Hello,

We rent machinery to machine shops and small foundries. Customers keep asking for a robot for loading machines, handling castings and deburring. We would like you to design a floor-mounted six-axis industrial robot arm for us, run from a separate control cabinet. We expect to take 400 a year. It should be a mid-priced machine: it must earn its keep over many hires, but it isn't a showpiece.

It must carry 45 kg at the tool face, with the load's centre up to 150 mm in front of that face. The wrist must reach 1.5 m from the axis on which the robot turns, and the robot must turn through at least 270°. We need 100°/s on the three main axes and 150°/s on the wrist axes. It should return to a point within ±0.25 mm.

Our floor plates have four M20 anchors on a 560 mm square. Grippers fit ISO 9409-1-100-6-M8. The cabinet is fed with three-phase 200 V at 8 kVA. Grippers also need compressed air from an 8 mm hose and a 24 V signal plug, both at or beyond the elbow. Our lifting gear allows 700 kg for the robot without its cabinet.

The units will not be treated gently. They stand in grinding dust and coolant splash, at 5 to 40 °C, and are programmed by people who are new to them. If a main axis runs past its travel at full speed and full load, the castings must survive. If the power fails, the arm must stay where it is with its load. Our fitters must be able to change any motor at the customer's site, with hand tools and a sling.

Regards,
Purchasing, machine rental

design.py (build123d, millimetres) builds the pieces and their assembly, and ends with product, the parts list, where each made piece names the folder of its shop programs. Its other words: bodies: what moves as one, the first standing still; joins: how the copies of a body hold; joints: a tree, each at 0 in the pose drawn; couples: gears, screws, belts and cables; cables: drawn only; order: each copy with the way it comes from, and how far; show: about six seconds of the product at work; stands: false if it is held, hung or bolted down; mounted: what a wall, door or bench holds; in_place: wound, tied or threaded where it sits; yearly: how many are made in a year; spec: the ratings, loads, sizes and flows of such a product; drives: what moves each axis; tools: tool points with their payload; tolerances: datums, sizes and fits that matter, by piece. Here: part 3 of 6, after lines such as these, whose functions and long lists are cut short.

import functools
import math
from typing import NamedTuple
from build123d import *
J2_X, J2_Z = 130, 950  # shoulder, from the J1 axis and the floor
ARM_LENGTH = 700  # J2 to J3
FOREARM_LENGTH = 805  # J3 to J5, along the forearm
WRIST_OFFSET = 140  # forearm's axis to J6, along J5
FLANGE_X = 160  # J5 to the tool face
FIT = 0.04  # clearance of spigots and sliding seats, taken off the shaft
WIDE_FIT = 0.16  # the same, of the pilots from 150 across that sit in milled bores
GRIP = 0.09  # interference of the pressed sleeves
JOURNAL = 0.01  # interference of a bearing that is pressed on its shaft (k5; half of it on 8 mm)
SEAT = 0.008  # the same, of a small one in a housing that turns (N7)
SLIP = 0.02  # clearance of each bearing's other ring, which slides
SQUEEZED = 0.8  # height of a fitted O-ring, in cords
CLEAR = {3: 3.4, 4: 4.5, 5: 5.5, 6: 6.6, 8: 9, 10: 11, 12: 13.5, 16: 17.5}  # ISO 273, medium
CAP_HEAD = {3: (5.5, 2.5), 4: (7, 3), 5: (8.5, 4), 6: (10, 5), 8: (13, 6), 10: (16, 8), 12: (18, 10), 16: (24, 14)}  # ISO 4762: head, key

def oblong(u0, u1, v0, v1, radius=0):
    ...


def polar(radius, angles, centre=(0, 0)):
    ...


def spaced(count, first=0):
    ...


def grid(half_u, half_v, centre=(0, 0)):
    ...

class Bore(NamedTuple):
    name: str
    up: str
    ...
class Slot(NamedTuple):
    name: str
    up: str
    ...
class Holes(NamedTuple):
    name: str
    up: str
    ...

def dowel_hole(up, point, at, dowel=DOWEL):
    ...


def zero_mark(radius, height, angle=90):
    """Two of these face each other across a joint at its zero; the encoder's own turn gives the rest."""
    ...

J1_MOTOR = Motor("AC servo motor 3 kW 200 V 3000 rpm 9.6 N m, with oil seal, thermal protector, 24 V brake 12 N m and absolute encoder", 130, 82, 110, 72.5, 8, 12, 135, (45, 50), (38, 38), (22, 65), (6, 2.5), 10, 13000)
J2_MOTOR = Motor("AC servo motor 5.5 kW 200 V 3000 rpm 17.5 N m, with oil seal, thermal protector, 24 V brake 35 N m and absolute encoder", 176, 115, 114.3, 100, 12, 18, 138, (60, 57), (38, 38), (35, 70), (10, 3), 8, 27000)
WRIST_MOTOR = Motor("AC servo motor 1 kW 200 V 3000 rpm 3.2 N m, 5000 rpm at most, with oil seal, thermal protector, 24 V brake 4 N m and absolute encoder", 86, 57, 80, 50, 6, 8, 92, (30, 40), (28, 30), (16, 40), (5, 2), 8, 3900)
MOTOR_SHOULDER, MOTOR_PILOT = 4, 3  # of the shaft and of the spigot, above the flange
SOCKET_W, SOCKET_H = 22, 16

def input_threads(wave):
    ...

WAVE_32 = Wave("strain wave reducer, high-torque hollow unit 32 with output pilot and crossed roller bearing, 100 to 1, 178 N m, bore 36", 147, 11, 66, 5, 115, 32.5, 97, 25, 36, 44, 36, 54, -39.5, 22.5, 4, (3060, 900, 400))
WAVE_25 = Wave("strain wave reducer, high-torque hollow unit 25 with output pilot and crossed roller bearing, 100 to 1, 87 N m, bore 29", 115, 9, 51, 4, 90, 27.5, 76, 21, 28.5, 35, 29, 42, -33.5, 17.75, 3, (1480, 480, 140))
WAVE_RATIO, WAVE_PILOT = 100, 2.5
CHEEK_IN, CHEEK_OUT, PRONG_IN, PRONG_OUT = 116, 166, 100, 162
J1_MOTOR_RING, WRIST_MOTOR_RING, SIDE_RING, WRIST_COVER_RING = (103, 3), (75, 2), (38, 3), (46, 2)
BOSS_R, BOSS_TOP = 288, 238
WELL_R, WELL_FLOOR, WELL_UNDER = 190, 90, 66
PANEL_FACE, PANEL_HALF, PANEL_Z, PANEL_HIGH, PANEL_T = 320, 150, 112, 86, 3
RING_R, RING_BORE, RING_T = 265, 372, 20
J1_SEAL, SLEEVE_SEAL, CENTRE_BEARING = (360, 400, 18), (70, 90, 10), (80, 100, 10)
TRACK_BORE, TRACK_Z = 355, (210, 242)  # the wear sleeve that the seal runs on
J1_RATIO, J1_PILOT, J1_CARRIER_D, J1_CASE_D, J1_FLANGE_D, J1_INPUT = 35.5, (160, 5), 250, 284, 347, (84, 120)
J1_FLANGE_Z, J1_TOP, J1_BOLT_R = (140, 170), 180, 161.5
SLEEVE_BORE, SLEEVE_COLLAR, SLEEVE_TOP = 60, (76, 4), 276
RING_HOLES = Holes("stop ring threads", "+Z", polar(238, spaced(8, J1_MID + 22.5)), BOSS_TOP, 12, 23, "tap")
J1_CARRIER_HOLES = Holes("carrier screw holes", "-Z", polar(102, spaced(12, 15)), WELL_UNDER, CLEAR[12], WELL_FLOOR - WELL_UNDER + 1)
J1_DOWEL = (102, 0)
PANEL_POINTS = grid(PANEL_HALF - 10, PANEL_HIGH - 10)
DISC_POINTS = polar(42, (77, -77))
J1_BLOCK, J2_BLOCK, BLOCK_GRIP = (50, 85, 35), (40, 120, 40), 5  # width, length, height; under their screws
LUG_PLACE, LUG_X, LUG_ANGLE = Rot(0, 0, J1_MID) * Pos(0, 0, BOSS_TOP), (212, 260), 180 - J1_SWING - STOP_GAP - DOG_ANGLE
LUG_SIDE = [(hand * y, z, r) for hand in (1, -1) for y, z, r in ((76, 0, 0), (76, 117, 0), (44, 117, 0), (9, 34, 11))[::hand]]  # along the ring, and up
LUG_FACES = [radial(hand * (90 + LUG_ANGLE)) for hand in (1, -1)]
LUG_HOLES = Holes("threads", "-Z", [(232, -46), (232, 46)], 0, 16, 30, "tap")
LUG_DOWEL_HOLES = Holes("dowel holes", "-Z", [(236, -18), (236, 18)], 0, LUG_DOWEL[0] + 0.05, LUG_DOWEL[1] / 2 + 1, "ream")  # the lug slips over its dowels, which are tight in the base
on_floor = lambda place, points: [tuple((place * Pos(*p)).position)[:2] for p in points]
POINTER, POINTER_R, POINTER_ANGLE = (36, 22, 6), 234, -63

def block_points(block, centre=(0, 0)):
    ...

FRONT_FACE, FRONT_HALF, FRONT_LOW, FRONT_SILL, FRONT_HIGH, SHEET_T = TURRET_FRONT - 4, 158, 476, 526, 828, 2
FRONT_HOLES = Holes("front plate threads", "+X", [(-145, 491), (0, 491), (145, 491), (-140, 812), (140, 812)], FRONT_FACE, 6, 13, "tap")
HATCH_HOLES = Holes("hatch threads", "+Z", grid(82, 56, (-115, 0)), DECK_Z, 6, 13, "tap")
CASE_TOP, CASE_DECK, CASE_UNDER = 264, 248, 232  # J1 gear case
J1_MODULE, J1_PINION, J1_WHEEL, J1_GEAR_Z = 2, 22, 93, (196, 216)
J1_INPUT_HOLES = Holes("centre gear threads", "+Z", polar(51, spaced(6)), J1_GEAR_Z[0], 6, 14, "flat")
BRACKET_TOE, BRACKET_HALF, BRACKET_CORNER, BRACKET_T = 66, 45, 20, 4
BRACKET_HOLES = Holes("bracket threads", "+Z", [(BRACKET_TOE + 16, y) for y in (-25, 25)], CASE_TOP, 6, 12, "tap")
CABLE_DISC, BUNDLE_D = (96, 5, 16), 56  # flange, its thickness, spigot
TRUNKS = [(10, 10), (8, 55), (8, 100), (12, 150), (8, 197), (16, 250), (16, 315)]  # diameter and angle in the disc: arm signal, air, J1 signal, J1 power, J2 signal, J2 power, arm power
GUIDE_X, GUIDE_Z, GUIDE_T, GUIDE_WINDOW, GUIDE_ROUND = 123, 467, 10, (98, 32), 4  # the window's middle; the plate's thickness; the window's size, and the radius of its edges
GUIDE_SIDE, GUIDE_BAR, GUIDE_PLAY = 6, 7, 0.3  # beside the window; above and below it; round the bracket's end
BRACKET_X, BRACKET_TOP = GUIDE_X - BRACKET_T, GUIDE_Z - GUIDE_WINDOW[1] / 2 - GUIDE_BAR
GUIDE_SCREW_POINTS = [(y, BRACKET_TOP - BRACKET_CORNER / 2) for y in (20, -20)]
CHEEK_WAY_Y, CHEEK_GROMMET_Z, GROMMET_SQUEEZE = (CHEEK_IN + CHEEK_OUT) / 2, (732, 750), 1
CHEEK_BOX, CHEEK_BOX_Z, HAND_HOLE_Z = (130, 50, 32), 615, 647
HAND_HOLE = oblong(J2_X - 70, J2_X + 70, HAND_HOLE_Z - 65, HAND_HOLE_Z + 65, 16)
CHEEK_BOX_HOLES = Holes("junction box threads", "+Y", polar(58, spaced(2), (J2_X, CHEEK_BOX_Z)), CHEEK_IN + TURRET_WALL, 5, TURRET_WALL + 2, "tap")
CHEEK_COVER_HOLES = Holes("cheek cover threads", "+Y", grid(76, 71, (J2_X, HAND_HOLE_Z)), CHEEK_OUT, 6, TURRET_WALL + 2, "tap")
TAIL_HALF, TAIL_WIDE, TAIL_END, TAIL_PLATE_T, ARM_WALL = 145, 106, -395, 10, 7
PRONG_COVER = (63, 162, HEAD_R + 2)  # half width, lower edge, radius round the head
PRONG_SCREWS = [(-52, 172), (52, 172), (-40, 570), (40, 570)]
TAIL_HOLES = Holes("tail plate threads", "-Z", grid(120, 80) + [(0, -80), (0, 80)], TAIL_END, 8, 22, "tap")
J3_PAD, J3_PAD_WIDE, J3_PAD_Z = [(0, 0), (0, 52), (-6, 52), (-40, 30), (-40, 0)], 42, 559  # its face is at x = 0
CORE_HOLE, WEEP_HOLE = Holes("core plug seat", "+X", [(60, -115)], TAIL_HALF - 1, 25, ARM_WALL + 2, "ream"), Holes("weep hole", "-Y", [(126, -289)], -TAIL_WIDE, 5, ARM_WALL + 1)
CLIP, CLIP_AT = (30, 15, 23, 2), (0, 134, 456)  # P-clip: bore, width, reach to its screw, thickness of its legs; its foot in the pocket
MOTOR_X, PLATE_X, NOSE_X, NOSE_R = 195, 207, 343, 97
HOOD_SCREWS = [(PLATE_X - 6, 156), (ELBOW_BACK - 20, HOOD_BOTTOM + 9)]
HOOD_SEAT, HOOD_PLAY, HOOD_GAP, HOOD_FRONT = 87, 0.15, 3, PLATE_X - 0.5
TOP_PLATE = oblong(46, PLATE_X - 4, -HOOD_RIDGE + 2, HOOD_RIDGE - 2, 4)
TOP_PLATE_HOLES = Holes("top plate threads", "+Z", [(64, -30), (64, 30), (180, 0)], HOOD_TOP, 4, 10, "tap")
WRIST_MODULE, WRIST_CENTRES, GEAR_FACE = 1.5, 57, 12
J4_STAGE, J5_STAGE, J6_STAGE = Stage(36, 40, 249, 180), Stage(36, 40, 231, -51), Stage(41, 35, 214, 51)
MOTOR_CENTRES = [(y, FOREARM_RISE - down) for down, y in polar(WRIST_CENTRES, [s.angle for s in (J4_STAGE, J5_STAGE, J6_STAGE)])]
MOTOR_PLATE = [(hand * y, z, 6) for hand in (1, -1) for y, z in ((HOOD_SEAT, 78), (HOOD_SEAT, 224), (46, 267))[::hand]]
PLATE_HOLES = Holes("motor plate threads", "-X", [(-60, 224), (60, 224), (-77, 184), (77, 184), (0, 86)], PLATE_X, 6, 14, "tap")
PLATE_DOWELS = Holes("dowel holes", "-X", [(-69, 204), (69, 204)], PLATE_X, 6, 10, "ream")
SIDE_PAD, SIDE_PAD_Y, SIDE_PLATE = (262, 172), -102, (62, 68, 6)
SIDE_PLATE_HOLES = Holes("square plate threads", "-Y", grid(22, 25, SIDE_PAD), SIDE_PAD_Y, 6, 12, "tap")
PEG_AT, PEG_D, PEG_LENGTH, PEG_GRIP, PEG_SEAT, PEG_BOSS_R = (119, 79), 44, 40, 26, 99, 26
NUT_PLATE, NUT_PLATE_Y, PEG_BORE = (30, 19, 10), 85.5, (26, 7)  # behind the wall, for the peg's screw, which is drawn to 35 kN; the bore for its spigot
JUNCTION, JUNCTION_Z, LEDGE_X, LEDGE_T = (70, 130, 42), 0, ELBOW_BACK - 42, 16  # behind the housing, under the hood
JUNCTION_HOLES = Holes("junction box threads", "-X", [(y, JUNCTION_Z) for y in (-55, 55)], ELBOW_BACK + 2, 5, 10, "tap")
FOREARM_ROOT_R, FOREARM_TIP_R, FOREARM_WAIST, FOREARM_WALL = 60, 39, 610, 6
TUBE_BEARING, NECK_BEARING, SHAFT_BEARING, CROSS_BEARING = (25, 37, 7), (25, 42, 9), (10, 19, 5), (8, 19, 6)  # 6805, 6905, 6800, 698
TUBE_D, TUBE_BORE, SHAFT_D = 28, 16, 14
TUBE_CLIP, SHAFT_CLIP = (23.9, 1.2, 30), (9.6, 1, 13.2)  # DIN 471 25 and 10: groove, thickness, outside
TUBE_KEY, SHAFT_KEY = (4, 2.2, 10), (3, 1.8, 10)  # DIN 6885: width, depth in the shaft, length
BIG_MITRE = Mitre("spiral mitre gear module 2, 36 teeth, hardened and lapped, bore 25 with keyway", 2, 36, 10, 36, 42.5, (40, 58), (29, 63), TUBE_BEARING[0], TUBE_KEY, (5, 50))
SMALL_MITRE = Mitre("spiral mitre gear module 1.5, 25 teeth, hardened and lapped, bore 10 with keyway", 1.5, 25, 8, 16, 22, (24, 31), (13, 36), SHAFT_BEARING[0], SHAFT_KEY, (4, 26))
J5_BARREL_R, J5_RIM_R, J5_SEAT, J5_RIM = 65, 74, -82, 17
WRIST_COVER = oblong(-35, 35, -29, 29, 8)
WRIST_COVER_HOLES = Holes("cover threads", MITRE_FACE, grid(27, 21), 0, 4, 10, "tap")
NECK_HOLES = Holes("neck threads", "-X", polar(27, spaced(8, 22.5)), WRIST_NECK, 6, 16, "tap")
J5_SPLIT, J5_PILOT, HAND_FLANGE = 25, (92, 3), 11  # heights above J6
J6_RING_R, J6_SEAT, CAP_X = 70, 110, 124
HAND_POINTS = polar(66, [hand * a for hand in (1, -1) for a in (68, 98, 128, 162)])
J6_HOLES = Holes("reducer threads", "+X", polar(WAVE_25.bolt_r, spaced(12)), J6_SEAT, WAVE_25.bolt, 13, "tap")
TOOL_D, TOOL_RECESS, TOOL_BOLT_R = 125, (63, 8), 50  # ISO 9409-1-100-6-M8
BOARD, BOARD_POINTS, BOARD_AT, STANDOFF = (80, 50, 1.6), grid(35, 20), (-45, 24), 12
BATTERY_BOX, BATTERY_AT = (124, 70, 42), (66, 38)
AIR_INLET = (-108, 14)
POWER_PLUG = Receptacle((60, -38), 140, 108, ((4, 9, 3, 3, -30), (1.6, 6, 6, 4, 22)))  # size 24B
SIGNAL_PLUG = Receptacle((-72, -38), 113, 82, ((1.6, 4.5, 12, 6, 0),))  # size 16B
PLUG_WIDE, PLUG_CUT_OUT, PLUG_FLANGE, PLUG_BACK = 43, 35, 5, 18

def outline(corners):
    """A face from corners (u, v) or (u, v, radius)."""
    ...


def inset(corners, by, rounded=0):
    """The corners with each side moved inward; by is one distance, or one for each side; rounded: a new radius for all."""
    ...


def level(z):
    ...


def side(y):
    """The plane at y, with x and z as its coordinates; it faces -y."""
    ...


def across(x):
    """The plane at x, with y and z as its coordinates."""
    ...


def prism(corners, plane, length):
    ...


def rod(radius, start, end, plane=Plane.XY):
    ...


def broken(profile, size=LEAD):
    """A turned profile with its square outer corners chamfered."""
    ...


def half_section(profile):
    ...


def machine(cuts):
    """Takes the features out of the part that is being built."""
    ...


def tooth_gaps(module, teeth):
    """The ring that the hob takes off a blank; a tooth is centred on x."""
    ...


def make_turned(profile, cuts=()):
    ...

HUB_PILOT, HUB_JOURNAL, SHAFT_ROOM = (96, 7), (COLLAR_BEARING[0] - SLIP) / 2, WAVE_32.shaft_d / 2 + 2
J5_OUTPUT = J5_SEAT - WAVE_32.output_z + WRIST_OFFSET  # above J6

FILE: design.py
J5_DISC_PROFILE = broken([(SHAFT_ROOM, J5_SPLIT), ((J5_PILOT[0] - 8) / 2, J5_SPLIT), ((J5_PILOT[0] - 8) / 2, J5_SPLIT - J5_PILOT[1]), ((J5_PILOT[0] - FIT) / 2, J5_SPLIT - J5_PILOT[1]), ((J5_PILOT[0] - FIT) / 2, J5_SPLIT),
                          (J5_RIM_R + 0.5, J5_SPLIT), (J5_RIM_R + 0.5, J5_OUTPUT + 13), (J5_RIM_R - 2.5, J5_OUTPUT + 13), (J5_RIM_R - 2.5, J5_OUTPUT + 7.5), (59, J5_OUTPUT + 7.5), (59, J5_OUTPUT + WAVE_PILOT),
                          ((WAVE_32.output_d + FIT) / 2, J5_OUTPUT + WAVE_PILOT), ((WAVE_32.output_d + FIT) / 2, J5_OUTPUT), (SHAFT_ROOM, J5_OUTPUT)])
J5_DISC_CUTS = [Holes("screw holes", "-Z", polar(WAVE_32.output_bolt_r, spaced(12)), J5_SPLIT, CLEAR[5], J5_OUTPUT - J5_SPLIT + 0.5), Holes("body threads", "-Z", HAND_POINTS, J5_SPLIT, 6, 18, "tap")]
J5_DISC_MARK = zero_mark(J5_RIM_R + 0.5, J5_OUTPUT + 4)


def make_j5_output_disc():
    return make_turned(J5_DISC_PROFILE, [*J5_DISC_CUTS, J5_DISC_MARK])


J6_FLANGE_X, J6_OUTPUT_X = J6_SEAT + WAVE_25.flange, J6_SEAT + WAVE_25.output_z
CAP_PROFILE = broken([(WAVE_25.flange_d / 2 + 0.1, J6_SEAT + 0.5), (J6_RING_R - 1, J6_SEAT + 0.5), (J6_RING_R - 1, CAP_X), (WAVE_25.body_d / 2 + 0.5, CAP_X), (WAVE_25.body_d / 2 + 0.5, J6_FLANGE_X), (WAVE_25.flange_d / 2 + 0.1, J6_FLANGE_X)], 1)
CAP_HOLES = Holes("screw holes", "+Z", J6_HOLES.points, CAP_X, CLEAR[4], CAP_X - J6_FLANGE_X + 0.5)
CAP_MARK, TOOL_MARK = zero_mark(J6_RING_R - 1, CAP_X - 4), zero_mark(TOOL_D / 2, CAP_X + 5)


def make_j6_clamp_ring():
    return make_turned(CAP_PROFILE, [CAP_HOLES, CAP_MARK])


TOOL_FLOOR = FLANGE_X - TOOL_RECESS[1]
TOOL_PROFILE = broken([(0, J6_OUTPUT_X + 2), (WAVE_25.shaft_d / 2 + 2.5, J6_OUTPUT_X + 2), (WAVE_25.shaft_d / 2 + 2.5, J6_OUTPUT_X),
                       ((WAVE_25.output_d + FIT) / 2, J6_OUTPUT_X), ((WAVE_25.output_d + FIT) / 2, J6_OUTPUT_X - 2), (57, J6_OUTPUT_X - 2), (57, CAP_X + 1), (TOOL_D / 2, CAP_X + 1),
                       (TOOL_D / 2, FLANGE_X - 3), (TOOL_D / 2 - 3, FLANGE_X), (TOOL_RECESS[0] / 2, FLANGE_X), (TOOL_RECESS[0] / 2, TOOL_FLOOR), (0, TOOL_FLOOR)])
# The reducer's screw circle lies close to the recess: the counterbores notch its wall, and the twelve lands between them centre the tool.
TOOL_CUTS = [Holes("counterbores", "+Z", polar(WAVE_25.output_bolt_r, spaced(12)), FLANGE_X, 7.5, TOOL_RECESS[1] + 6, "flat"), Holes("screw holes", "+Z", polar(WAVE_25.output_bolt_r, spaced(12)), TOOL_FLOOR - 6, CLEAR[4], 15.5),
             Holes("tool threads", "+Z", polar(TOOL_BOLT_R, spaced(6, 30)), FLANGE_X, 8, 14, "tap"), Holes("pin hole", "+Z", [(TOOL_BOLT_R, 0)], FLANGE_X, 8, 10, "ream")]


def make_tool_flange():  # ISO 9409-1-100-6-M8
    return make_turned(TOOL_PROFILE, [*TOOL_CUTS, TOOL_MARK])


PEG_SPIGOT = ((PEG_BORE[0] - FIT) / 2, 0.3 - PEG_BORE[1])  # radius, end
PEG_PROFILE = broken([(6.25, PEG_SPIGOT[1]), PEG_SPIGOT, (PEG_SPIGOT[0], 0), (PEG_D / 2, 0), (PEG_D / 2, PEG_LENGTH), (13, PEG_LENGTH), (13, PEG_GRIP), (6.25, PEG_GRIP)])


def make_stop_peg():
    return make_turned(PEG_PROFILE)


# ---------------------------------------------------------------- shafts and spur gears
def keyway(shaft_d, key, middle):
    width, depth, length = key
    return Slot("keyway", "-X", (0, middle - (length - width) / 2), (0, middle + (length - width) / 2), -shaft_d / 2, width, depth)


def make_shaft(profile, groove, cuts):
    """groove: diameter, from, to."""
    with BuildPart() as shaft:
        revolve(half_section(profile), Axis.Z)
        revolve(half_section(oblong(groove[0] / 2, groove[0], *groove[1:])), Axis.Z, mode=Mode.SUBTRACT)
        machine(cuts)
    return shaft.part


TUBE_START, TUBE_STEP, TUBE_NECK, TUBE_END = J5_STAGE.x - 3.5, J4_STAGE.x + TUBE_BEARING[2], FOREARM_LENGTH - BIG_MITRE.nose[1] - NECK_BEARING[2], FOREARM_LENGTH - BIG_MITRE.front
SHAFT_START, SHAFT_STEP, SHAFT_NECK, SHAFT_END = J6_STAGE.x - 3.5, TUBE_START + SHAFT_BEARING[2], TUBE_END - SHAFT_BEARING[2], FOREARM_LENGTH - SMALL_MITRE.front
TUBE_JOURNAL, SHAFT_JOURNAL = (TUBE_BEARING[0] + JOURNAL) / 2, (SHAFT_BEARING[0] - SLIP) / 2
TUBE_SEAT, TUBE_LEAD = (SHAFT_BEARING[1] - SEAT) / 2, (0.7, 2.5)  # the tapers lead the seals' lips on
TUBE_PROFILE = broken([(TUBE_BORE / 2, SHAFT_STEP), (TUBE_SEAT, SHAFT_STEP), (TUBE_SEAT, TUBE_START), (TUBE_JOURNAL, TUBE_START), (TUBE_JOURNAL, TUBE_STEP), (TUBE_D / 2 - TUBE_LEAD[0], TUBE_STEP), (TUBE_D / 2, TUBE_STEP + TUBE_LEAD[1]),
                       (TUBE_D / 2, TUBE_NECK - TUBE_LEAD[1]), (TUBE_D / 2 - TUBE_LEAD[0], TUBE_NECK), (TUBE_JOURNAL, TUBE_NECK), (TUBE_JOURNAL, TUBE_END), (TUBE_SEAT, TUBE_END), (TUBE_SEAT, SHAFT_NECK), (TUBE_BORE / 2, SHAFT_NECK)], 0.3)
TUBE_GROOVE = (TUBE_CLIP[0], J5_STAGE.x - TUBE_CLIP[1] - 0.1, J5_STAGE.x)
TUBE_KEYS = [J5_STAGE.x + 8, FOREARM_LENGTH - BIG_MITRE.screw[1]]
TUBE_CUTS = [keyway(2 * TUBE_JOURNAL, TUBE_KEY, z) for z in TUBE_KEYS]


def make_tube_shaft():
    return make_shaft(TUBE_PROFILE, TUBE_GROOVE, TUBE_CUTS)


SHAFT_PROFILE = broken([(0, SHAFT_START), (SHAFT_JOURNAL, SHAFT_START), (SHAFT_JOURNAL, SHAFT_STEP), (SHAFT_D / 2 - 1, SHAFT_STEP), (SHAFT_D / 2, SHAFT_STEP + 1), (SHAFT_D / 2, SHAFT_NECK - 1),
                        (SHAFT_D / 2 - 1, SHAFT_NECK), (SHAFT_JOURNAL, SHAFT_NECK), (SHAFT_JOURNAL, SHAFT_END), (0, SHAFT_END)], 0.3)
SHAFT_GROOVE = (SHAFT_CLIP[0], J6_STAGE.x - SHAFT_CLIP[1] - 0.1, J6_STAGE.x)
SHAFT_KEYS = [J6_STAGE.x + 6.5, FOREARM_LENGTH - SMALL_MITRE.back]
SHAFT_CUTS = [keyway(2 * SHAFT_JOURNAL, SHAFT_KEY, z) for z in SHAFT_KEYS]


def make_centre_shaft():
    return make_shaft(SHAFT_PROFILE, SHAFT_GROOVE, SHAFT_CUTS)


CROSS_FOOT, CROSS_NECK = -22, WRIST_OFFSET - BIG_MITRE.front - SHAFT_BEARING[2]  # above J6
CROSS_PROFILE = broken([(0, CROSS_FOOT - CROSS_BEARING[2]), ((CROSS_BEARING[0] + JOURNAL / 2) / 2, CROSS_FOOT - CROSS_BEARING[2]), ((CROSS_BEARING[0] + JOURNAL / 2) / 2, CROSS_FOOT), (SMALL_MITRE.bore / 2, CROSS_FOOT), (SMALL_MITRE.bore / 2, SMALL_MITRE.nose[1]),
                        (6, SMALL_MITRE.nose[1]), (6, CROSS_NECK), (SHAFT_JOURNAL, CROSS_NECK), (SHAFT_JOURNAL, WRIST_OFFSET - SMALL_MITRE.front), (0, WRIST_OFFSET - SMALL_MITRE.front)], 0.3)
CROSS_KEYS = [SMALL_MITRE.back, WRIST_OFFSET - SMALL_MITRE.back]
CROSS_CUTS = [keyway(SMALL_MITRE.bore, SHAFT_KEY, z) for z in CROSS_KEYS]


def make_cross_shaft():
    return make_turned(CROSS_PROFILE, CROSS_CUTS)


STUB_FACE, STUB_FLANGE, STUB_R = J6_SEAT + WAVE_25.input_z, 4, 8
STUB_PROFILE = broken([(0, SMALL_MITRE.front), (SMALL_MITRE.bore / 2, SMALL_MITRE.front), (SMALL_MITRE.bore / 2, SMALL_MITRE.nose[1]), (STUB_R, SMALL_MITRE.nose[1]), (STUB_R, STUB_FACE - STUB_FLANGE - 3),
                       (STUB_R + 3, STUB_FACE - STUB_FLANGE), (WAVE_25.input_d / 2, STUB_FACE - STUB_FLANGE), (WAVE_25.input_d / 2, STUB_FACE), ((WAVE_25.bore - FIT) / 2, STUB_FACE),
                       ((WAVE_25.bore - FIT) / 2, STUB_FACE + 10), (0, STUB_FACE + 10)], 0.3)
STUB_CUTS = [keyway(SMALL_MITRE.bore, SHAFT_KEY, SMALL_MITRE.back), Holes("screw holes", "-Z", input_threads(WAVE_25).points, STUB_FACE - STUB_FLANGE, CLEAR[3], STUB_FLANGE + 0.5)]


def make_j6_input_shaft():
    return make_turned(STUB_PROFILE, STUB_CUTS)


class Spur(NamedTuple):
    module: float
    teeth: int
    span: tuple
    profile: list
    key: tuple = ()  # width, reach from the axis
    holes: tuple = ()


def pinion(motor, module, teeth, span, hub_r):
    """It seats on the motor shaft's shoulder; heights count from the motor's flange."""
    bore, tip, end = (motor.shaft[0] + FIT / 2) / 2, module * (teeth / 2 + 1), max(span[1], motor.shaft[1] + 2)
    profile = [(bore, MOTOR_SHOULDER), (hub_r, MOTOR_SHOULDER), (hub_r, span[0]), (tip, span[0]), (tip, span[1])] + [(hub_r, span[1]), (hub_r, end)] * (end > span[1]) + [(bore, end)]
    return Spur(module, teeth, span, broken(profile), (motor.key[0], motor.shaft[0] / 2 + motor.key[1] + 0.3))


def wrist_pinion(stage):
    return pinion(WRIST_MOTOR, WRIST_MODULE, stage.pinion, (stage.x - MOTOR_X, stage.x + GEAR_FACE - MOTOR_X), 15)


def wrist_wheel(stage, before, after, key=(), holes=()):
    tip, span = WRIST_MODULE * (stage.wheel / 2 + 1), (stage.x, stage.x + GEAR_FACE)
    return Spur(WRIST_MODULE, stage.wheel, span, broken([*before, (tip, span[0]), (tip, span[1]), *after]), key, holes)


J4_INPUT_X, J1_TIP, J1_SHOULDER = NOSE_X + WAVE_32.input_z, J1_MODULE * (J1_WHEEL / 2 + 1), CENTRE_BEARING[0] / 2 + 3
J1_PINION_GEAR = pinion(J1_MOTOR, J1_MODULE, J1_PINION, (CASE_TOP - J1_GEAR_Z[1] - 2, CASE_TOP - J1_GEAR_Z[0] + 1), 18)
CENTRE_GEAR = Spur(J1_MODULE, J1_WHEEL, J1_GEAR_Z,
                   broken([(36, J1_GEAR_Z[0] - 4), ((J1_INPUT[0] - FIT) / 2, J1_GEAR_Z[0] - 4), ((J1_INPUT[0] - FIT) / 2, J1_GEAR_Z[0]), (J1_TIP, J1_GEAR_Z[0]), (J1_TIP, J1_GEAR_Z[1]), (J1_SHOULDER, J1_GEAR_Z[1]),
                           (J1_SHOULDER, CASE_UNDER), ((CENTRE_BEARING[0] + JOURNAL) / 2, CASE_UNDER), ((CENTRE_BEARING[0] + JOURNAL) / 2, CASE_UNDER + CENTRE_BEARING[2]), (36, CASE_UNDER + CENTRE_BEARING[2])]),
                   holes=(Holes("screw holes", "+Z", J1_INPUT_HOLES.points, J1_GEAR_Z[1], CLEAR[6], J1_GEAR_Z[1] - J1_GEAR_Z[0] + 0.5),))
J4_PINION, J5_PINION, J6_PINION = wrist_pinion(J4_STAGE), wrist_pinion(J5_STAGE), wrist_pinion(J6_STAGE)
J4_WHEEL = wrist_wheel(J4_STAGE, [(15, TUBE_STEP + 1), ((TUBE_BEARING[1] + SLIP) / 2, TUBE_STEP + 1), ((TUBE_BEARING[1] + SLIP) / 2, J4_STAGE.x)],
                       [(WAVE_32.input_d / 2, J4_STAGE.x + GEAR_FACE), (WAVE_32.input_d / 2, J4_INPUT_X), ((WAVE_32.bore - FIT) / 2, J4_INPUT_X), ((WAVE_32.bore - FIT) / 2, J4_INPUT_X + 4), (15, J4_INPUT_X + 4)],
                       holes=(Holes("screw holes", "-Z", input_threads(WAVE_32).points, J4_STAGE.x, CLEAR[4], J4_INPUT_X - J4_STAGE.x + 0.5),))
J5_WHEEL = wrist_wheel(J5_STAGE, [((TUBE_BEARING[0] + FIT) / 2, J5_STAGE.x)],
                       [(17, J5_STAGE.x + GEAR_FACE), (17, J4_STAGE.x - 1), (14.3, J4_STAGE.x), ((TUBE_BEARING[0] + FIT) / 2, J4_STAGE.x)], (TUBE_KEY[0], TUBE_BEARING[0] / 2 + TUBE_KEY[0] - TUBE_KEY[1] + 0.3))
J6_WHEEL = wrist_wheel(J6_STAGE, [((SHAFT_BEARING[0] + FIT) / 2, J6_STAGE.x)], [(7.8, J6_STAGE.x + GEAR_FACE), (7.8, TUBE_START - 0.7), (6.2, TUBE_START), ((SHAFT_BEARING[0] + FIT) / 2, TUBE_START)],
                       (SHAFT_KEY[0], SHAFT_BEARING[0] / 2 + SHAFT_KEY[0] - SHAFT_KEY[1] + 0.2))


def make_spur(gear):
    with BuildPart() as wheel:
        revolve(half_section(gear.profile), Axis.Z)
        extrude(level(gear.span[0]) * tooth_gaps(gear.module, gear.teeth), gear.span[1] - gear.span[0], dir=(0, 0, 1), mode=Mode.SUBTRACT)
        if gear.key:
            Box(gear.key[1], gear.key[0], 1000, align=(Align.MIN, Align.CENTER, Align.CENTER), mode=Mode.SUBTRACT)
        machine(gear.holes)
    return wheel.part


def make_j1_pinion():
    return make_spur(J1_PINION_GEAR)


def make_centre_gear():
    return make_spur(CENTRE_GEAR)


def make_j4_pinion():
    return make_spur(J4_PINION)


def make_j5_pinion():
    return make_spur(J5_PINION)


def make_j6_pinion():
    return make_spur(J6_PINION)


def make_j4_gear():
    return make_spur(J4_WHEEL)


def make_j5_gear():
    return make_spur(J5_WHEEL)


def make_j6_gear():
    return make_spur(J6_WHEEL)


# ================================================================ milled pieces
WRIST_MOTOR_HOLES = Holes("motor threads", "-X", [p for c in MOTOR_CENTRES for p in polar(WRIST_MOTOR.bolt_r, spaced(4, 45), c)], MOTOR_X, WRIST_MOTOR.bolt, PLATE_X - MOTOR_X + 2, "tap")
MOTOR_PLATE_BACK = [*[Bore("pinion hole", "-X", c, MOTOR_X, 68, PLATE_X - MOTOR_X + 1, 0, 0) for c in MOTOR_CENTRES], *[Bore("motor pilot", "-X", c, MOTOR_X, WRIST_MOTOR.spigot, MOTOR_PILOT + SQUEEZED * WRIST_MOTOR_RING[1], 68) for c in MOTOR_CENTRES],
                    WRIST_MOTOR_HOLES, Holes("counterbores", "-X", PLATE_HOLES.points, MOTOR_X, 11, 6.5, "flat"), Holes("screw holes", "-X", PLATE_HOLES.points, MOTOR_X + 6.5, CLEAR[6], 6),
                    Holes("dowel hole", "-X", PLATE_DOWELS.points[:1], MOTOR_X, PLATE_DOWELS.d, PLATE_X - MOTOR_X + 1, "ream"),
                    Slot("dowel slot", "-X", *polar(2, (0, 180), PLATE_DOWELS.points[1]), MOTOR_X, PLATE_DOWELS.d + FIT / 2, PLATE_X - MOTOR_X + 0.5)]
MOTOR_PLATE_EDGES = [Holes("hood thread", up, HOOD_SCREWS[:1], hand * HOOD_SEAT, 5, 8.5, "tap") for up, hand in (("-Y", -1), ("+Y", 1))]


def make_motor_plate():
    with BuildPart() as plate:
        extrude(across(MOTOR_X) * outline(MOTOR_PLATE), PLATE_X - MOTOR_X)
        machine(MOTOR_PLATE_BACK + MOTOR_PLATE_EDGES)
    return plate.part


def make_stop_lug():
    with BuildPart() as lug:
        extrude(across(LUG_X[0]) * outline(LUG_SIDE), LUG_X[1] - LUG_X[0])
        for face in LUG_FACES:
            split(bisect_by=face, keep=Keep.BOTTOM)
        machine([LUG_HOLES, LUG_DOWEL_HOLES])
    return lug.part


CABLE_DISC_PROFILE = broken([(0, 0), (CABLE_DISC[0] / 2, 0), (CABLE_DISC[0] / 2, CABLE_DISC[1]), (SLEEVE_BORE / 2 - 0.4, CABLE_DISC[1]), (SLEEVE_BORE / 2 - 0.4, sum(CABLE_DISC[1:])), (0, sum(CABLE_DISC[1:]))])
CABLE_POINTS = [polar((BUNDLE_D - d) / 2, [angle])[0] for d, angle in TRUNKS]
CABLE_DISC_HOLES = Holes("screw holes", "-Z", DISC_POINTS, 0, CLEAR[5], CABLE_DISC[1] + 0.5)
CABLE_SLOTS = [Slot("cable slot", "+Z", at, *polar(CABLE_DISC[0] / 2 + 1, [angle]), sum(CABLE_DISC[1:]), d + 0.5, sum(CABLE_DISC[1:]) + 0.3) for at, (d, angle) in zip(CABLE_POINTS, TRUNKS)]  # the cables go in from the side, plugs on


def make_cable_disc():
    return make_turned(CABLE_DISC_PROFILE, [CABLE_DISC_HOLES, *CABLE_SLOTS])


# The guide's x runs across the turret and its y upward, from the middle of the window; the bracket's end lies in a pocket in its back.
GUIDE_HALF, GUIDE_FOOT, GUIDE_TOP = GUIDE_WINDOW[0] / 2 + GUIDE_SIDE, BRACKET_TOP - BRACKET_CORNER - GUIDE_Z, GUIDE_WINDOW[1] / 2 + GUIDE_BAR
GUIDE_OUTLINE = [(-GUIDE_HALF, GUIDE_FOOT, 3), (GUIDE_HALF, GUIDE_FOOT, 3), (GUIDE_HALF, GUIDE_TOP, 20), (-GUIDE_HALF, GUIDE_TOP, 20)]
GUIDE_WAY = Slot("window", "-Z", *polar((GUIDE_WINDOW[0] - GUIDE_WINDOW[1]) / 2, (180, 0)), -GUIDE_T / 2, GUIDE_WINDOW[1], GUIDE_T + 0.3)
GUIDE_POCKET = Slot("bracket pocket", "-Z", *polar(BRACKET_HALF - BRACKET_CORNER, (180, 0), (0, GUIDE_FOOT)), -GUIDE_T / 2, 2 * (BRACKET_CORNER + GUIDE_PLAY), GUIDE_T / 2)
GUIDE_HOLES = Holes("screw holes", "+Z", [(y, z - GUIDE_Z) for y, z in GUIDE_SCREW_POINTS], GUIDE_T / 2, CLEAR[5], GUIDE_T / 2 + 0.5)


def make_cable_guide():
    with BuildPart() as guide:
        extrude(outline(GUIDE_OUTLINE), GUIDE_T / 2, both=True)
        machine([GUIDE_WAY])
        fillet([edge for face in guide.faces().filter_by(Plane.XY) for edge in face.inner_wires().edges()], GUIDE_ROUND)
        machine([GUIDE_POCKET, GUIDE_HOLES])
    return guide.part


# ================================================================ sheet and plate, lying on z = 0
def make_plate(corners, thickness, *holes):
    """holes: (diameter, points)."""
    with BuildPart() as plate:
        with BuildSketch():
            add(outline(corners))
            for d, points in holes:
                with Locations(*points):
                    Circle(d / 2, mode=Mode.SUBTRACT)
        extrude(amount=thickness)
    return plate.part


def sunk(up, points, at, screw, length):
    """Holes for ISO 10642 screws."""
    return Holes("countersunk holes", up, points, at, CLEAR[screw], length + 0.5, sink=2.24 * screw)


POINTER_PLACE, POINTER_POINTS = Rot(0, 0, POINTER_ANGLE) * Pos(POINTER_R, 0, BOSS_TOP + RING_T), [(-4, 0), (9, 0)]
RING_NOTCH = on_floor(LUG_PLACE, [(x, hand * (x * math.tan(math.radians(LUG_ANGLE)) + 1)) for hand in (1, -1) for x in (LUG_X[0] - 1, RING_R + 5)[::hand]])
RING_CUTS = [sunk("+Z", RING_HOLES.points, RING_T, RING_HOLES.d, RING_T), Holes("pointer threads", "+Z", on_floor(POINTER_PLACE, POINTER_POINTS), RING_T, 6, 11, "tap")]


def make_stop_ring():
    with BuildPart() as ring:
        with BuildSketch():
            Circle(RING_R)
            Circle(RING_BORE / 2, mode=Mode.SUBTRACT)
            add(outline(RING_NOTCH), mode=Mode.SUBTRACT)
        extrude(amount=RING_T)
        machine(RING_CUTS)
    return ring.part


def make_zero_pointer():
    long, wide = POINTER[0] / 2, POINTER[1] / 2
    return make_plate([(long, -wide, 2), (long, wide, 2), (8 - long, wide, 2), (-long - 5, 0, 1), (8 - long, -wide, 2)], POINTER[2], (CLEAR[6], POINTER_POINTS))


PANEL_OUTLINE = oblong(-PANEL_HALF, PANEL_HALF, -PANEL_HIGH, PANEL_HIGH, 4)
BOARD_POSTS = [(BOARD_AT[0] + u, BOARD_AT[1] + v) for u, v in BOARD_POINTS]
BATTERY_POINTS = [(-48, 0), (48, 0)]
moved = lambda points, to: [(u + to[0], v + to[1]) for u, v in points]


def make_base_cover():
    return make_plate(PANEL_OUTLINE, PANEL_T, (CLEAR[6], PANEL_POINTS))


def plug_screws(plug):
    return grid(plug.length / 2 - 5, 16)


PLUG_SCREWS = [p for plug in (POWER_PLUG, SIGNAL_PLUG) for p in moved(plug_screws(plug), plug.at)]


def make_connector_panel():
    with BuildPart() as panel:
        add(make_plate(PANEL_OUTLINE, PANEL_T, (CLEAR[6], PANEL_POINTS), (CLEAR[4], PLUG_SCREWS + moved(BATTERY_POINTS, BATTERY_AT)), (CLEAR[3], BOARD_POSTS), (10, [BATTERY_AT]), (16.5, [AIR_INLET])))
        for plug in (POWER_PLUG, SIGNAL_PLUG):
            with Locations(plug.at):
                Box(plug.cut_out, PLUG_CUT_OUT, 3 * PANEL_T, mode=Mode.SUBTRACT)
    return panel.part


def make_front_plate():
    inner = CHEEK_IN + 3
    corners = [(hand * y, z, 4) for hand in (1, -1) for y, z in ((FRONT_HALF, FRONT_LOW), (FRONT_HALF, FRONT_HIGH), (inner, FRONT_HIGH), (inner, FRONT_SILL + 18), (inner - 18, FRONT_SILL))[::hand]]
    return make_plate(corners, SHEET_T, (CLEAR[6] + 0.4, FRONT_HOLES.points))


def make_motor_hatch():
    corners = [(x, hand * y, 6) for hand in (1, -1) for x, y in ((-8, 102), (-110, 102), (-150, 86), (-208, 86))[::hand]]
    return make_plate(corners, SHEET_T, (CLEAR[6] + 0.4, HATCH_HOLES.points))


def make_cheek_cover():
    return make_plate(inset(HAND_HOLE, -16, 6), SHEET_T, (CLEAR[6] + 0.4, CHEEK_COVER_HOLES.points))


def make_prong_cover():
    half, low, clear = PRONG_COVER
    with BuildPart() as cover:
        add(make_plate(oblong(-half, half, low, ARM_LENGTH - 90, 3), SHEET_T, (CLEAR[6] + 0.4, PRONG_SCREWS)))
        with Locations((0, ARM_LENGTH)):
            Hole(clear)
    return cover.part


TAIL_PLATE = oblong(3 - TAIL_HALF, TAIL_HALF - 3, 1 - TAIL_WIDE, TAIL_WIDE - 1, 9)
TAIL_PLATE_HOLES = sunk("-Z", TAIL_HOLES.points, 0, TAIL_HOLES.d, TAIL_PLATE_T)


def make_tail_plate():
    with BuildPart() as plate:
        extrude(outline(TAIL_PLATE), TAIL_PLATE_T)
        machine([TAIL_PLATE_HOLES])
    return plate.part


def make_square_plate():
    return make_plate(oblong(-SIDE_PLATE[0] / 2, SIDE_PLATE[0] / 2, -SIDE_PLATE[1] / 2, SIDE_PLATE[1] / 2, 7), SIDE_PLATE[2], (CLEAR[6], moved(SIDE_PLATE_HOLES.points, (-SIDE_PAD[0], -SIDE_PAD[1]))))


def make_top_plate():
    return make_plate(TOP_PLATE, SHEET_T, (CLEAR[4] + 0.3, TOP_PLATE_HOLES.points))


def make_wrist_cover():
    return make_plate(WRIST_COVER, SHEET_T, (CLEAR[4], WRIST_COVER_HOLES.points))


NUT_PLATE_OUTLINE = oblong(-NUT_PLATE[0] / 2, NUT_PLATE[0] / 2, -NUT_PLATE[1] / 2, NUT_PLATE[1] / 2, 3)
NUT_PLATE_HOLE = Holes("thread", "+Z", [(0, 0)], NUT_PLATE[2], 12, NUT_PLATE[2] + 4, "tap")


def make_nut_plate():
    with BuildPart() as plate:
        extrude(outline(NUT_PLATE_OUTLINE), NUT_PLATE[2])
        machine([NUT_PLATE_HOLE])
    return plate.part


def make_neck_washer():  # spreads the neck screws' load on the casting
    with BuildPart() as washer:
        with BuildSketch():
            Circle(FOREARM_TIP_R - FOREARM_WALL - 1)
            Circle(18, mode=Mode.SUBTRACT)
            with Locations(*NECK_HOLES.points):
                Circle(CLEAR[6] / 2, mode=Mode.SUBTRACT)
        extrude(amount=SHEET_T)
    return washer.part


def make_bearing_plate():  # keeps the cross shaft's bearing in the flanged mitre gear
    with BuildPart() as plate:
        with BuildSketch():
            Circle(26)
            Circle(8.25, mode=Mode.SUBTRACT)
            with PolarLocations(WAVE_32.input_bolt_r + 4, 6, 30):
                SlotCenterToCenter(8, CLEAR[4], mode=Mode.SUBTRACT)
        extrude(amount=SHEET_T)
    return plate.part


# The guard stands on the J2 motor's brake, over its encoder; its y runs up the arm
GUARD_HALF, GUARD_HIGH, GUARD_TOE, GUARD_ENDS = 39, 42, 58, (-40, 59)
GUARD_POINTS, TIE_SLOT, TIE_HALF, TIE_AT = grid(50, 16), (3, 9), 18.5, 51

def make_encoder_guard():
    t = SHEET_T
    outside = [(GUARD_TOE, 0, 0), (GUARD_TOE, t, 0), (GUARD_HALF + t, t, t), (GUARD_HALF + t, GUARD_HIGH, 2 * t)]
    inside = [(-GUARD_HALF, 0, 2 * t), (-GUARD_HALF, GUARD_HIGH - t, t)]
    section = [(hand * x, z, r) for half in (outside, inside) for hand in (1, -1) for x, z, r in half[::hand]]
    with BuildPart() as guard:
        extrude(side(GUARD_ENDS[1]) * outline(section), GUARD_ENDS[1] - GUARD_ENDS[0])
        with Locations(*GUARD_POINTS):
            Hole(CLEAR[5] / 2 + 0.25)
        with Locations(*[(hand * TIE_HALF, TIE_AT, GUARD_HIGH) for hand in (-1, 1)]):
            Box(*TIE_SLOT, 3 * t, mode=Mode.SUBTRACT)
    return guard.part


def make_cable_bracket():
    t, front = BRACKET_T, BRACKET_X + BRACKET_T
    section = [(BRACKET_TOE, CASE_TOP), (front, CASE_TOP, 2 * t), (front, BRACKET_TOP), (BRACKET_X, BRACKET_TOP), (BRACKET_X, CASE_TOP + t, t), (BRACKET_TOE, CASE_TOP + t)]
    with BuildPart() as bracket:
        extrude(side(0) * outline(section), BRACKET_HALF, both=True)
        fillet(bracket.edges().filter_by(Axis.X).group_by(Axis.Z)[-1], BRACKET_CORNER)
        with Locations(*[(x, y, CASE_TOP) for x, y in BRACKET_HOLES.points]):
            Hole(CLEAR[6] / 2)
        with Locations(across(front)), Locations(*GUIDE_SCREW_POINTS):
            Hole(CLEAR[5] / 2)
    return bracket.part


def make_battery_board():
    return make_plate(oblong(-BOARD[0] / 2, BOARD[0] / 2, -BOARD[1] / 2, BOARD[1] / 2), BOARD[2], (3.2, BOARD_POINTS))


# ================================================================ bought parts
@functools.cache
def make_screw(code):
    """ISO 4762 cap, ISO 7380 button, ISO 10642 countersunk or ISO 4026 set screw."""
    standard, size = code.split(" M")
    d, length = map(int, size.split("x"))
    r, (head, key) = d / 2, CAP_HEAD[d]
    crown = {"ISO4762": [(r, 0), (head / 2, 0), (head / 2, 0.9 * d), (0.45 * head, d)], "ISO7380": [(r, 0), (0.9 * d, 0), (0.9 * d, 0.1 * d), (0.7 * d, 0.38 * d), (0.42 * d, 0.55 * d)],
             "ISO10642": [(r, -0.62 * d), (1.12 * d, 0)], "ISO4026": [(r, 0)]}[standard]
    with BuildPart() as screw:
        revolve(half_section([(0, -length), (r - 0.6, -length), (r, 0.6 - length), *crown, (0, crown[-1][1])]), Axis.Z)
        with BuildSketch(level(crown[-1][1])):
            RegularPolygon((key if standard == "ISO4762" else d / 2 if standard == "ISO4026" else 0.62 * d) / 2, 6, major_radius=False)
        extrude(amount=-0.45 * d, mode=Mode.SUBTRACT)
    return screw.part


def make_ring(bore, outside, width):
    return make_turned(oblong(bore / 2, outside / 2, 0, width))


def raceway(bearing, gap=0):
    section, width = (bearing[1] - bearing[0]) / 2, bearing[2]
    land = bearing[0] / 2 + 0.32 * section + gap
    ridge = [(land, 0.3 * width), (land + 0.4 * section, width / 2), (land, 0.7 * width)] if bearing not in (TUBE_BEARING, CROSS_BEARING) else []
    return [(land, 0), *ridge, (land, width)]


def make_inner_ring(bearing):
    return make_turned([(bearing[0] / 2, 0), *raceway(bearing), (bearing[0] / 2, bearing[2])])


def make_outer_ring(bearing):
    rim, width, edge = bearing[1] / 2, bearing[2], 0.3
    return make_turned([*raceway(bearing, 0.25)[::-1], (rim - edge, 0), (rim, edge), (rim, width - edge), (rim - edge, width)])


def make_lip_seal(size):
    shaft, seat, width = size[0] / 2, size[1] / 2, size[2]
    wall = min((seat - shaft) / 4, 2.5)
    return make_turned([(seat, 0), (seat, width), (shaft + 0.8 * wall, width), (shaft, 0.3 * width), (shaft, 0.15 * width), (shaft + 1.2 * wall, 0.15 * width), (shaft + 1.6 * wall, 0.75 * width), (seat - wall, 0.75 * width), (seat - wall, 0)])


def make_o_ring(bore, cord):
    with BuildPart() as ring:
        Torus((bore + cord) / 2, cord / 2)
    return ring.part


def make_circlip(size):
    with BuildPart() as clip:
        add(make_ring(size[0], size[2], size[1]))
        with Locations((size[0] / 2, 0)):
            Box(8, size[0] / 8, 5, mode=Mode.SUBTRACT)
    return clip.part


def make_cable_tie():
    return make_ring(BUNDLE_D, BUNDLE_D + 3, 7.6)


def make_key(key):
    with BuildPart() as bar:
        with BuildSketch():
            SlotOverall(key[2], key[0])
        extrude(amount=key[0])
    return bar.part


def make_guard_tie():
    loop = [(-TIE_HALF, -SHEET_T - 0.75, 1), (TIE_HALF, -SHEET_T - 0.75, 1), (TIE_HALF, 20, 7), (-TIE_HALF, 20, 7)]
    with BuildPart() as tie:
        with BuildSketch(Plane.XZ):
            add(offset(outline(loop), 0.75, mode=Mode.PRIVATE))
            add(offset(outline(loop), -0.75, mode=Mode.PRIVATE), mode=Mode.SUBTRACT)
        extrude(amount=3.8, both=True)
    return tie.part


def make_p_clip():
    bore, wide, reach, legs = CLIP
    with BuildPart() as clip:
        with BuildSketch(Plane.XZ):
            add(outline(oblong(0, reach + wide / 2, 0, legs)))
            with Locations((0, bore / 2 + 3)):
                Circle(bore / 2 + 2.5)
                Circle(bore / 2, mode=Mode.SUBTRACT)
        extrude(amount=wide / 2, both=True)
        with Locations((reach, 0)):
            Cylinder(CLEAR[6] / 2, 3 * legs, mode=Mode.SUBTRACT)
    return clip.part


def make_dowel(size):
    return make_turned(broken(oblong(0, (size[0] + size[2]) / 2, 0, size[1]), 1))


def make_stop_block(size):
    with BuildPart() as block:
        Box(*size, align=(Align.CENTER, Align.CENTER, Align.MIN))
        chamfer(block.faces().sort_by(Axis.Z)[-1].edges(), 2)
        with Locations(*[(u, v, size[2]) for u, v in block_points(size)]):
            CounterBoreHole(CLEAR[6] / 2, 5.5, size[2] - BLOCK_GRIP)
    return block.part


def make_stop_pad():
    with BuildPart() as pad:
        extrude(side(0) * outline(J3_PAD), J3_PAD_WIDE / 2, both=True)
    return pad.part


def make_core_plug():
    rim = (CORE_HOLE.d + GRIP) / 2
    return make_turned([(0, 0), (rim, 0, 2), (rim, -ARM_WALL), (rim - 1, -ARM_WALL), (rim - 1, -1, 1), (0, -1)])


def make_wear_sleeve():
    bore, track, (low, high) = TRACK_BORE / 2, J1_SEAL[0] / 2, TRACK_Z
    return make_turned([(bore, low), (track - 1.5, low), (track, low + 4), (track, high), (bore, high)])


def make_eye_bolt():  # DIN 580 M12
    with BuildPart() as bolt:
        revolve(half_section([(0, -20), (6, -20), (6, 0), (15, 0), (15, 4.5), (4, 10), (0, 10)]), Axis.Z)
        with Locations(Location((0, 0, 27), (90, 0, 0))):
            Torus(21, 6)
    return bolt.part


def make_fitting(thread, length, flats, height, top=()):
    """A plug, nipple or hose fitting: thread, hexagon, and what stands on it."""
    with BuildPart() as fitting:
        with BuildSketch():
            RegularPolygon(flats / 2, 6, major_radius=False)
        extrude(amount=height)
        Cylinder(thread / 2, length, align=(Align.CENTER, Align.CENTER, Align.MAX))
        if top:
            revolve(half_section([(0, height), *top, (0, top[-1][1])]), Axis.Z)
    return fitting.part


def make_hex_nut(thread, flats, height):
    with BuildPart() as nut:
        with BuildSketch():
            RegularPolygon(flats / 2, 6, major_radius=False)
            Circle(thread / 2, mode=Mode.SUBTRACT)
        extrude(amount=height)
    return nut.part


def make_lock_nut():  # ISO 7040 M5
    with BuildPart() as nut:
        add(make_hex_nut(5, 8, 4.7))
        revolve(half_section([(2.5, 4.7), (3.75, 4.7), (3.2, 6.2), (2.5, 6.2)]), Axis.Z)
    return nut.part


EARTH_WASHER = (6.4, 11, 0.7)  # DIN 6798
RING_TERMINAL_HOLE = 6.4  # hole in the ring
RING_TERMINAL_B = 12  # ring's outer diameter
RING_TERMINAL_T = 1  # ring thickness
RING_TERMINAL_F = 13  # from the stud's axis to the sleeve
RING_TERMINAL_H = 13.5  # sleeve length
RING_TERMINAL_BARREL = 5.6  # barrel's outer diameter; its bore is BARREL - 2 T
RING_TERMINAL_BARRELL = 6.2  # barrel length
RING_TERMINAL_SLEEVE = 6.7  # sleeve diameter before crimping


def make_ring_terminal_terminal():
    with BuildPart() as terminal:
        with BuildSketch():
            Circle(RING_TERMINAL_B / 2)
            with Locations((RING_TERMINAL_F / 2 - 0.1, 0)):
                Rectangle(RING_TERMINAL_F - 0.2, 0.85 * RING_TERMINAL_BARREL)  # the neck, which runs into the barrel
            Circle(RING_TERMINAL_HOLE / 2, mode=Mode.SUBTRACT)
        extrude(amount=RING_TERMINAL_T)
        with BuildSketch(Plane.YZ.offset(RING_TERMINAL_F - 0.8)):
            with Locations((0, RING_TERMINAL_BARREL / 2)):
                Circle(RING_TERMINAL_BARREL / 2)
                Circle(RING_TERMINAL_BARREL / 2 - RING_TERMINAL_T, mode=Mode.SUBTRACT)
        extrude(amount=RING_TERMINAL_BARRELL)
    return terminal.part


def make_ring_terminal_sleeve():
    with BuildPart() as sleeve:
        with BuildSketch(Plane.YZ.offset(RING_TERMINAL_F)):
            with Locations((0, RING_TERMINAL_BARREL / 2)):
                Circle(RING_TERMINAL_SLEEVE / 2)
                Circle(RING_TERMINAL_BARREL / 2 + 0.03, mode=Mode.SUBTRACT)
        extrude(amount=RING_TERMINAL_H)
        fillet(sleeve.edges().filter_by(GeomType.CIRCLE).group_by(Axis.X)[-1].sort_by(SortBy.RADIUS)[-1], 0.2)
    return sleeve.part


def make_split_grommet(corners, thickness, ways):
    """It closes round its cables and is squeezed into a cast window."""
    return make_plate(inset(corners, -GROMMET_SQUEEZE), thickness, *[(d, [at]) for d, at in ways])


BATTERY_HOLES = Holes("threads", "-Z", BATTERY_POINTS, 0, 4, 11, "flat")
JUNCTION_SCREW_HOLES = Holes("screw holes", "+Z", [(0, y) for y, z in JUNCTION_HOLES.points], JUNCTION[2], CLEAR[5], JUNCTION[2], "flat")
CHEEK_BOX_SCREW_HOLES = Holes("screw holes", "+Z", moved(CHEEK_BOX_HOLES.points, (-J2_X, -CHEEK_BOX_Z)), CHEEK_BOX[2], CLEAR[5], CHEEK_BOX[2], "flat")


def make_receptacle(plug):
    long, wide = plug.cut_out / 2 - 1, PLUG_CUT_OUT / 2 - 1
    with BuildPart() as shell:
        add(make_plate(oblong(-plug.length / 2, plug.length / 2, -PLUG_WIDE / 2, PLUG_WIDE / 2, 4), PLUG_FLANGE, (CLEAR[4], plug_screws(plug))))
        extrude(outline(oblong(-long - 4, long + 4, -wide - 4, wide + 4, 4)), 28)
        extrude(outline(oblong(-long, long, -wide, wide, 2)), -PLUG_BACK)
        extrude(level(12) * outline(oblong(-long, long, -wide, wide, 2)), 20, mode=Mode.SUBTRACT)
        for d, pitch, columns, rows, at in plug.contacts:
            with Locations((at, 0, 16)), GridLocations(pitch, pitch, columns, rows):
                Cylinder(d / 2, 8)
    return shell.part


def make_box(size, holes):
    with BuildPart() as box:
        extrude(outline(oblong(-size[0] / 2, size[0] / 2, -size[1] / 2, size[1] / 2, 5)), size[2])
        chamfer(box.faces().sort_by(Axis.Z)[-1].edges(), 2)
        machine([holes])
    return box.part


# ---------------------------------------------------------------- servo motors: flange on z = 0, shaft up
def rotor_radius(motor):
    return round(0.27 * motor.square)


def motor_holes(motor):
    return Holes("screw holes", "-Z", polar(motor.bolt_r, spaced(4, 45)), -motor.flange, CLEAR[motor.bolt], motor.flange + 1, "flat")


def rotor_thread(motor):
    return Holes("end thread", "+Z", [(0, 0)], motor.shaft[1], motor.end_screw, 22, "flat")


def power_socket(motor):
    """Middle of the socket's mouth; it looks along y."""
    return ((motor.square / 2 + motor.brake[0]) / 2 + 1, SOCKET_W / 2, -motor.length - SOCKET_H / 2)


def signal_socket(motor):
    return (motor.encoder[0] + 6, SOCKET_W / 2, -motor.length - motor.brake[1] - motor.encoder[1] / 2)


def make_motor_stator(motor):
    half, pocket = motor.square / 2, motor.bolt_r / math.sqrt(2) - CAP_HEAD[motor.bolt][0] / 2 - 2
    with BuildPart() as stator:
        with BuildSketch():
            Rectangle(motor.square, motor.square)
            Circle(motor.corner_r, mode=Mode.INTERSECT)
        extrude(amount=-motor.length)
        with BuildSketch(level(-motor.flange)), PolarLocations(0, 4):  # room for the screws
            add(outline(oblong(pocket, 2 * half, pocket, 2 * half, 6)))
        extrude(amount=-motor.length, mode=Mode.SUBTRACT)
        revolve(half_section(broken(oblong(0, (motor.spigot - FIT / 2) / 2, -2, MOTOR_PILOT))), Axis.Z)
        add(prism(oblong(motor.brake[0] + 1, half, -SOCKET_W / 2, SOCKET_W / 2), level(-motor.length), -SOCKET_H))
        add([rod(rotor_radius(motor) + 0.5, 12 - motor.length, -motor.flange - 6), rod(motor.shaft[0] / 2 + 3.2, -motor.length, 4)], mode=Mode.SUBTRACT)
        machine([motor_holes(motor)])
    return stator.part


def make_motor_rotor(motor):
    shaft, core = motor.shaft[0] / 2, rotor_radius(motor)
    front, back, tail = -motor.flange - 6.3, 12.3 - motor.length, -motor.length - motor.brake[1] - 10
    with BuildPart() as rotor:
        revolve(half_section(broken([(0, tail), (shaft + 3, tail), (shaft + 3, back), (core, back), (core, front), (shaft + 3, front), (shaft + 3, MOTOR_SHOULDER), (shaft, MOTOR_SHOULDER), (shaft, motor.shaft[1]), (0, motor.shaft[1])])), Axis.Z)
        add(prism(oblong(0, shaft + motor.key[1], -motor.key[0] / 2, motor.key[0] / 2), level(10), motor.shaft[1] - 14))  # its key
        machine([rotor_thread(motor)])
    return rotor.part


GUARD_THREADS = Holes("guard threads", "-Z", [(v, u) for u, v in GUARD_POINTS], -J2_MOTOR.length - J2_MOTOR.brake[1], 5, 10, "flat")


def make_motor_brake(motor, *cuts):
    return make_turned(broken(oblong(motor.shaft[0] / 2 + 3.2, motor.brake[0], -motor.length - motor.brake[1], -motor.length), 1), cuts)


def make_motor_encoder(motor):
    (radius, length), top, bore = motor.encoder, -motor.length - motor.brake[1], motor.shaft[0] / 2 + 3.2
    with BuildPart() as cap:
        revolve(half_section([(0, top - length), (radius - 2, top - length, 5), (radius, top), (bore, top), (bore, top - 11), (0, top - 11)]), Axis.Z)
        add(prism(oblong(radius - 6, radius + 12, -SOCKET_W / 2, SOCKET_W / 2), level(top - (length + SOCKET_H) / 2), SOCKET_H))
    return cap.part


# ---------------------------------------------------------------- reducers
J1_CARRIER_THREADS = Holes("threads", "-Z", J1_CARRIER_HOLES.points, WELL_FLOOR, 12, 25, "flat")
J1_INPUT_FOOT = 140


def waist(radius, foot, gap=0):
    """The case's pin ring stands in between the carrier's two main bearings."""
    return [(radius + gap, foot + 16 + gap), (radius - 3 + gap, foot + 19 + gap), (radius - 3 + gap, foot + 41 - gap), (radius + gap, foot + 44 - gap)]


def make_j1_reducer_carrier():
    pilot, bore = (J1_PILOT[0] - WIDE_FIT) / 2, SLEEVE_COLLAR[0] / 2 + 1
    return make_turned(broken([(bore, WELL_FLOOR - J1_PILOT[1]), (pilot, WELL_FLOOR - J1_PILOT[1]), (pilot, WELL_FLOOR), (J1_CARRIER_D / 2, WELL_FLOOR), *waist(J1_CARRIER_D / 2, WELL_FLOOR + 20), (J1_CARRIER_D / 2, J1_TOP),
                               (J1_INPUT[1] / 2 + 0.3, J1_TOP), (J1_INPUT[1] / 2 + 0.3, J1_INPUT_FOOT - 0.3), (bore, J1_INPUT_FOOT - 0.3)], 1), [J1_CARRIER_THREADS, dowel_hole("-Z", J1_DOWEL, WELL_FLOOR)])
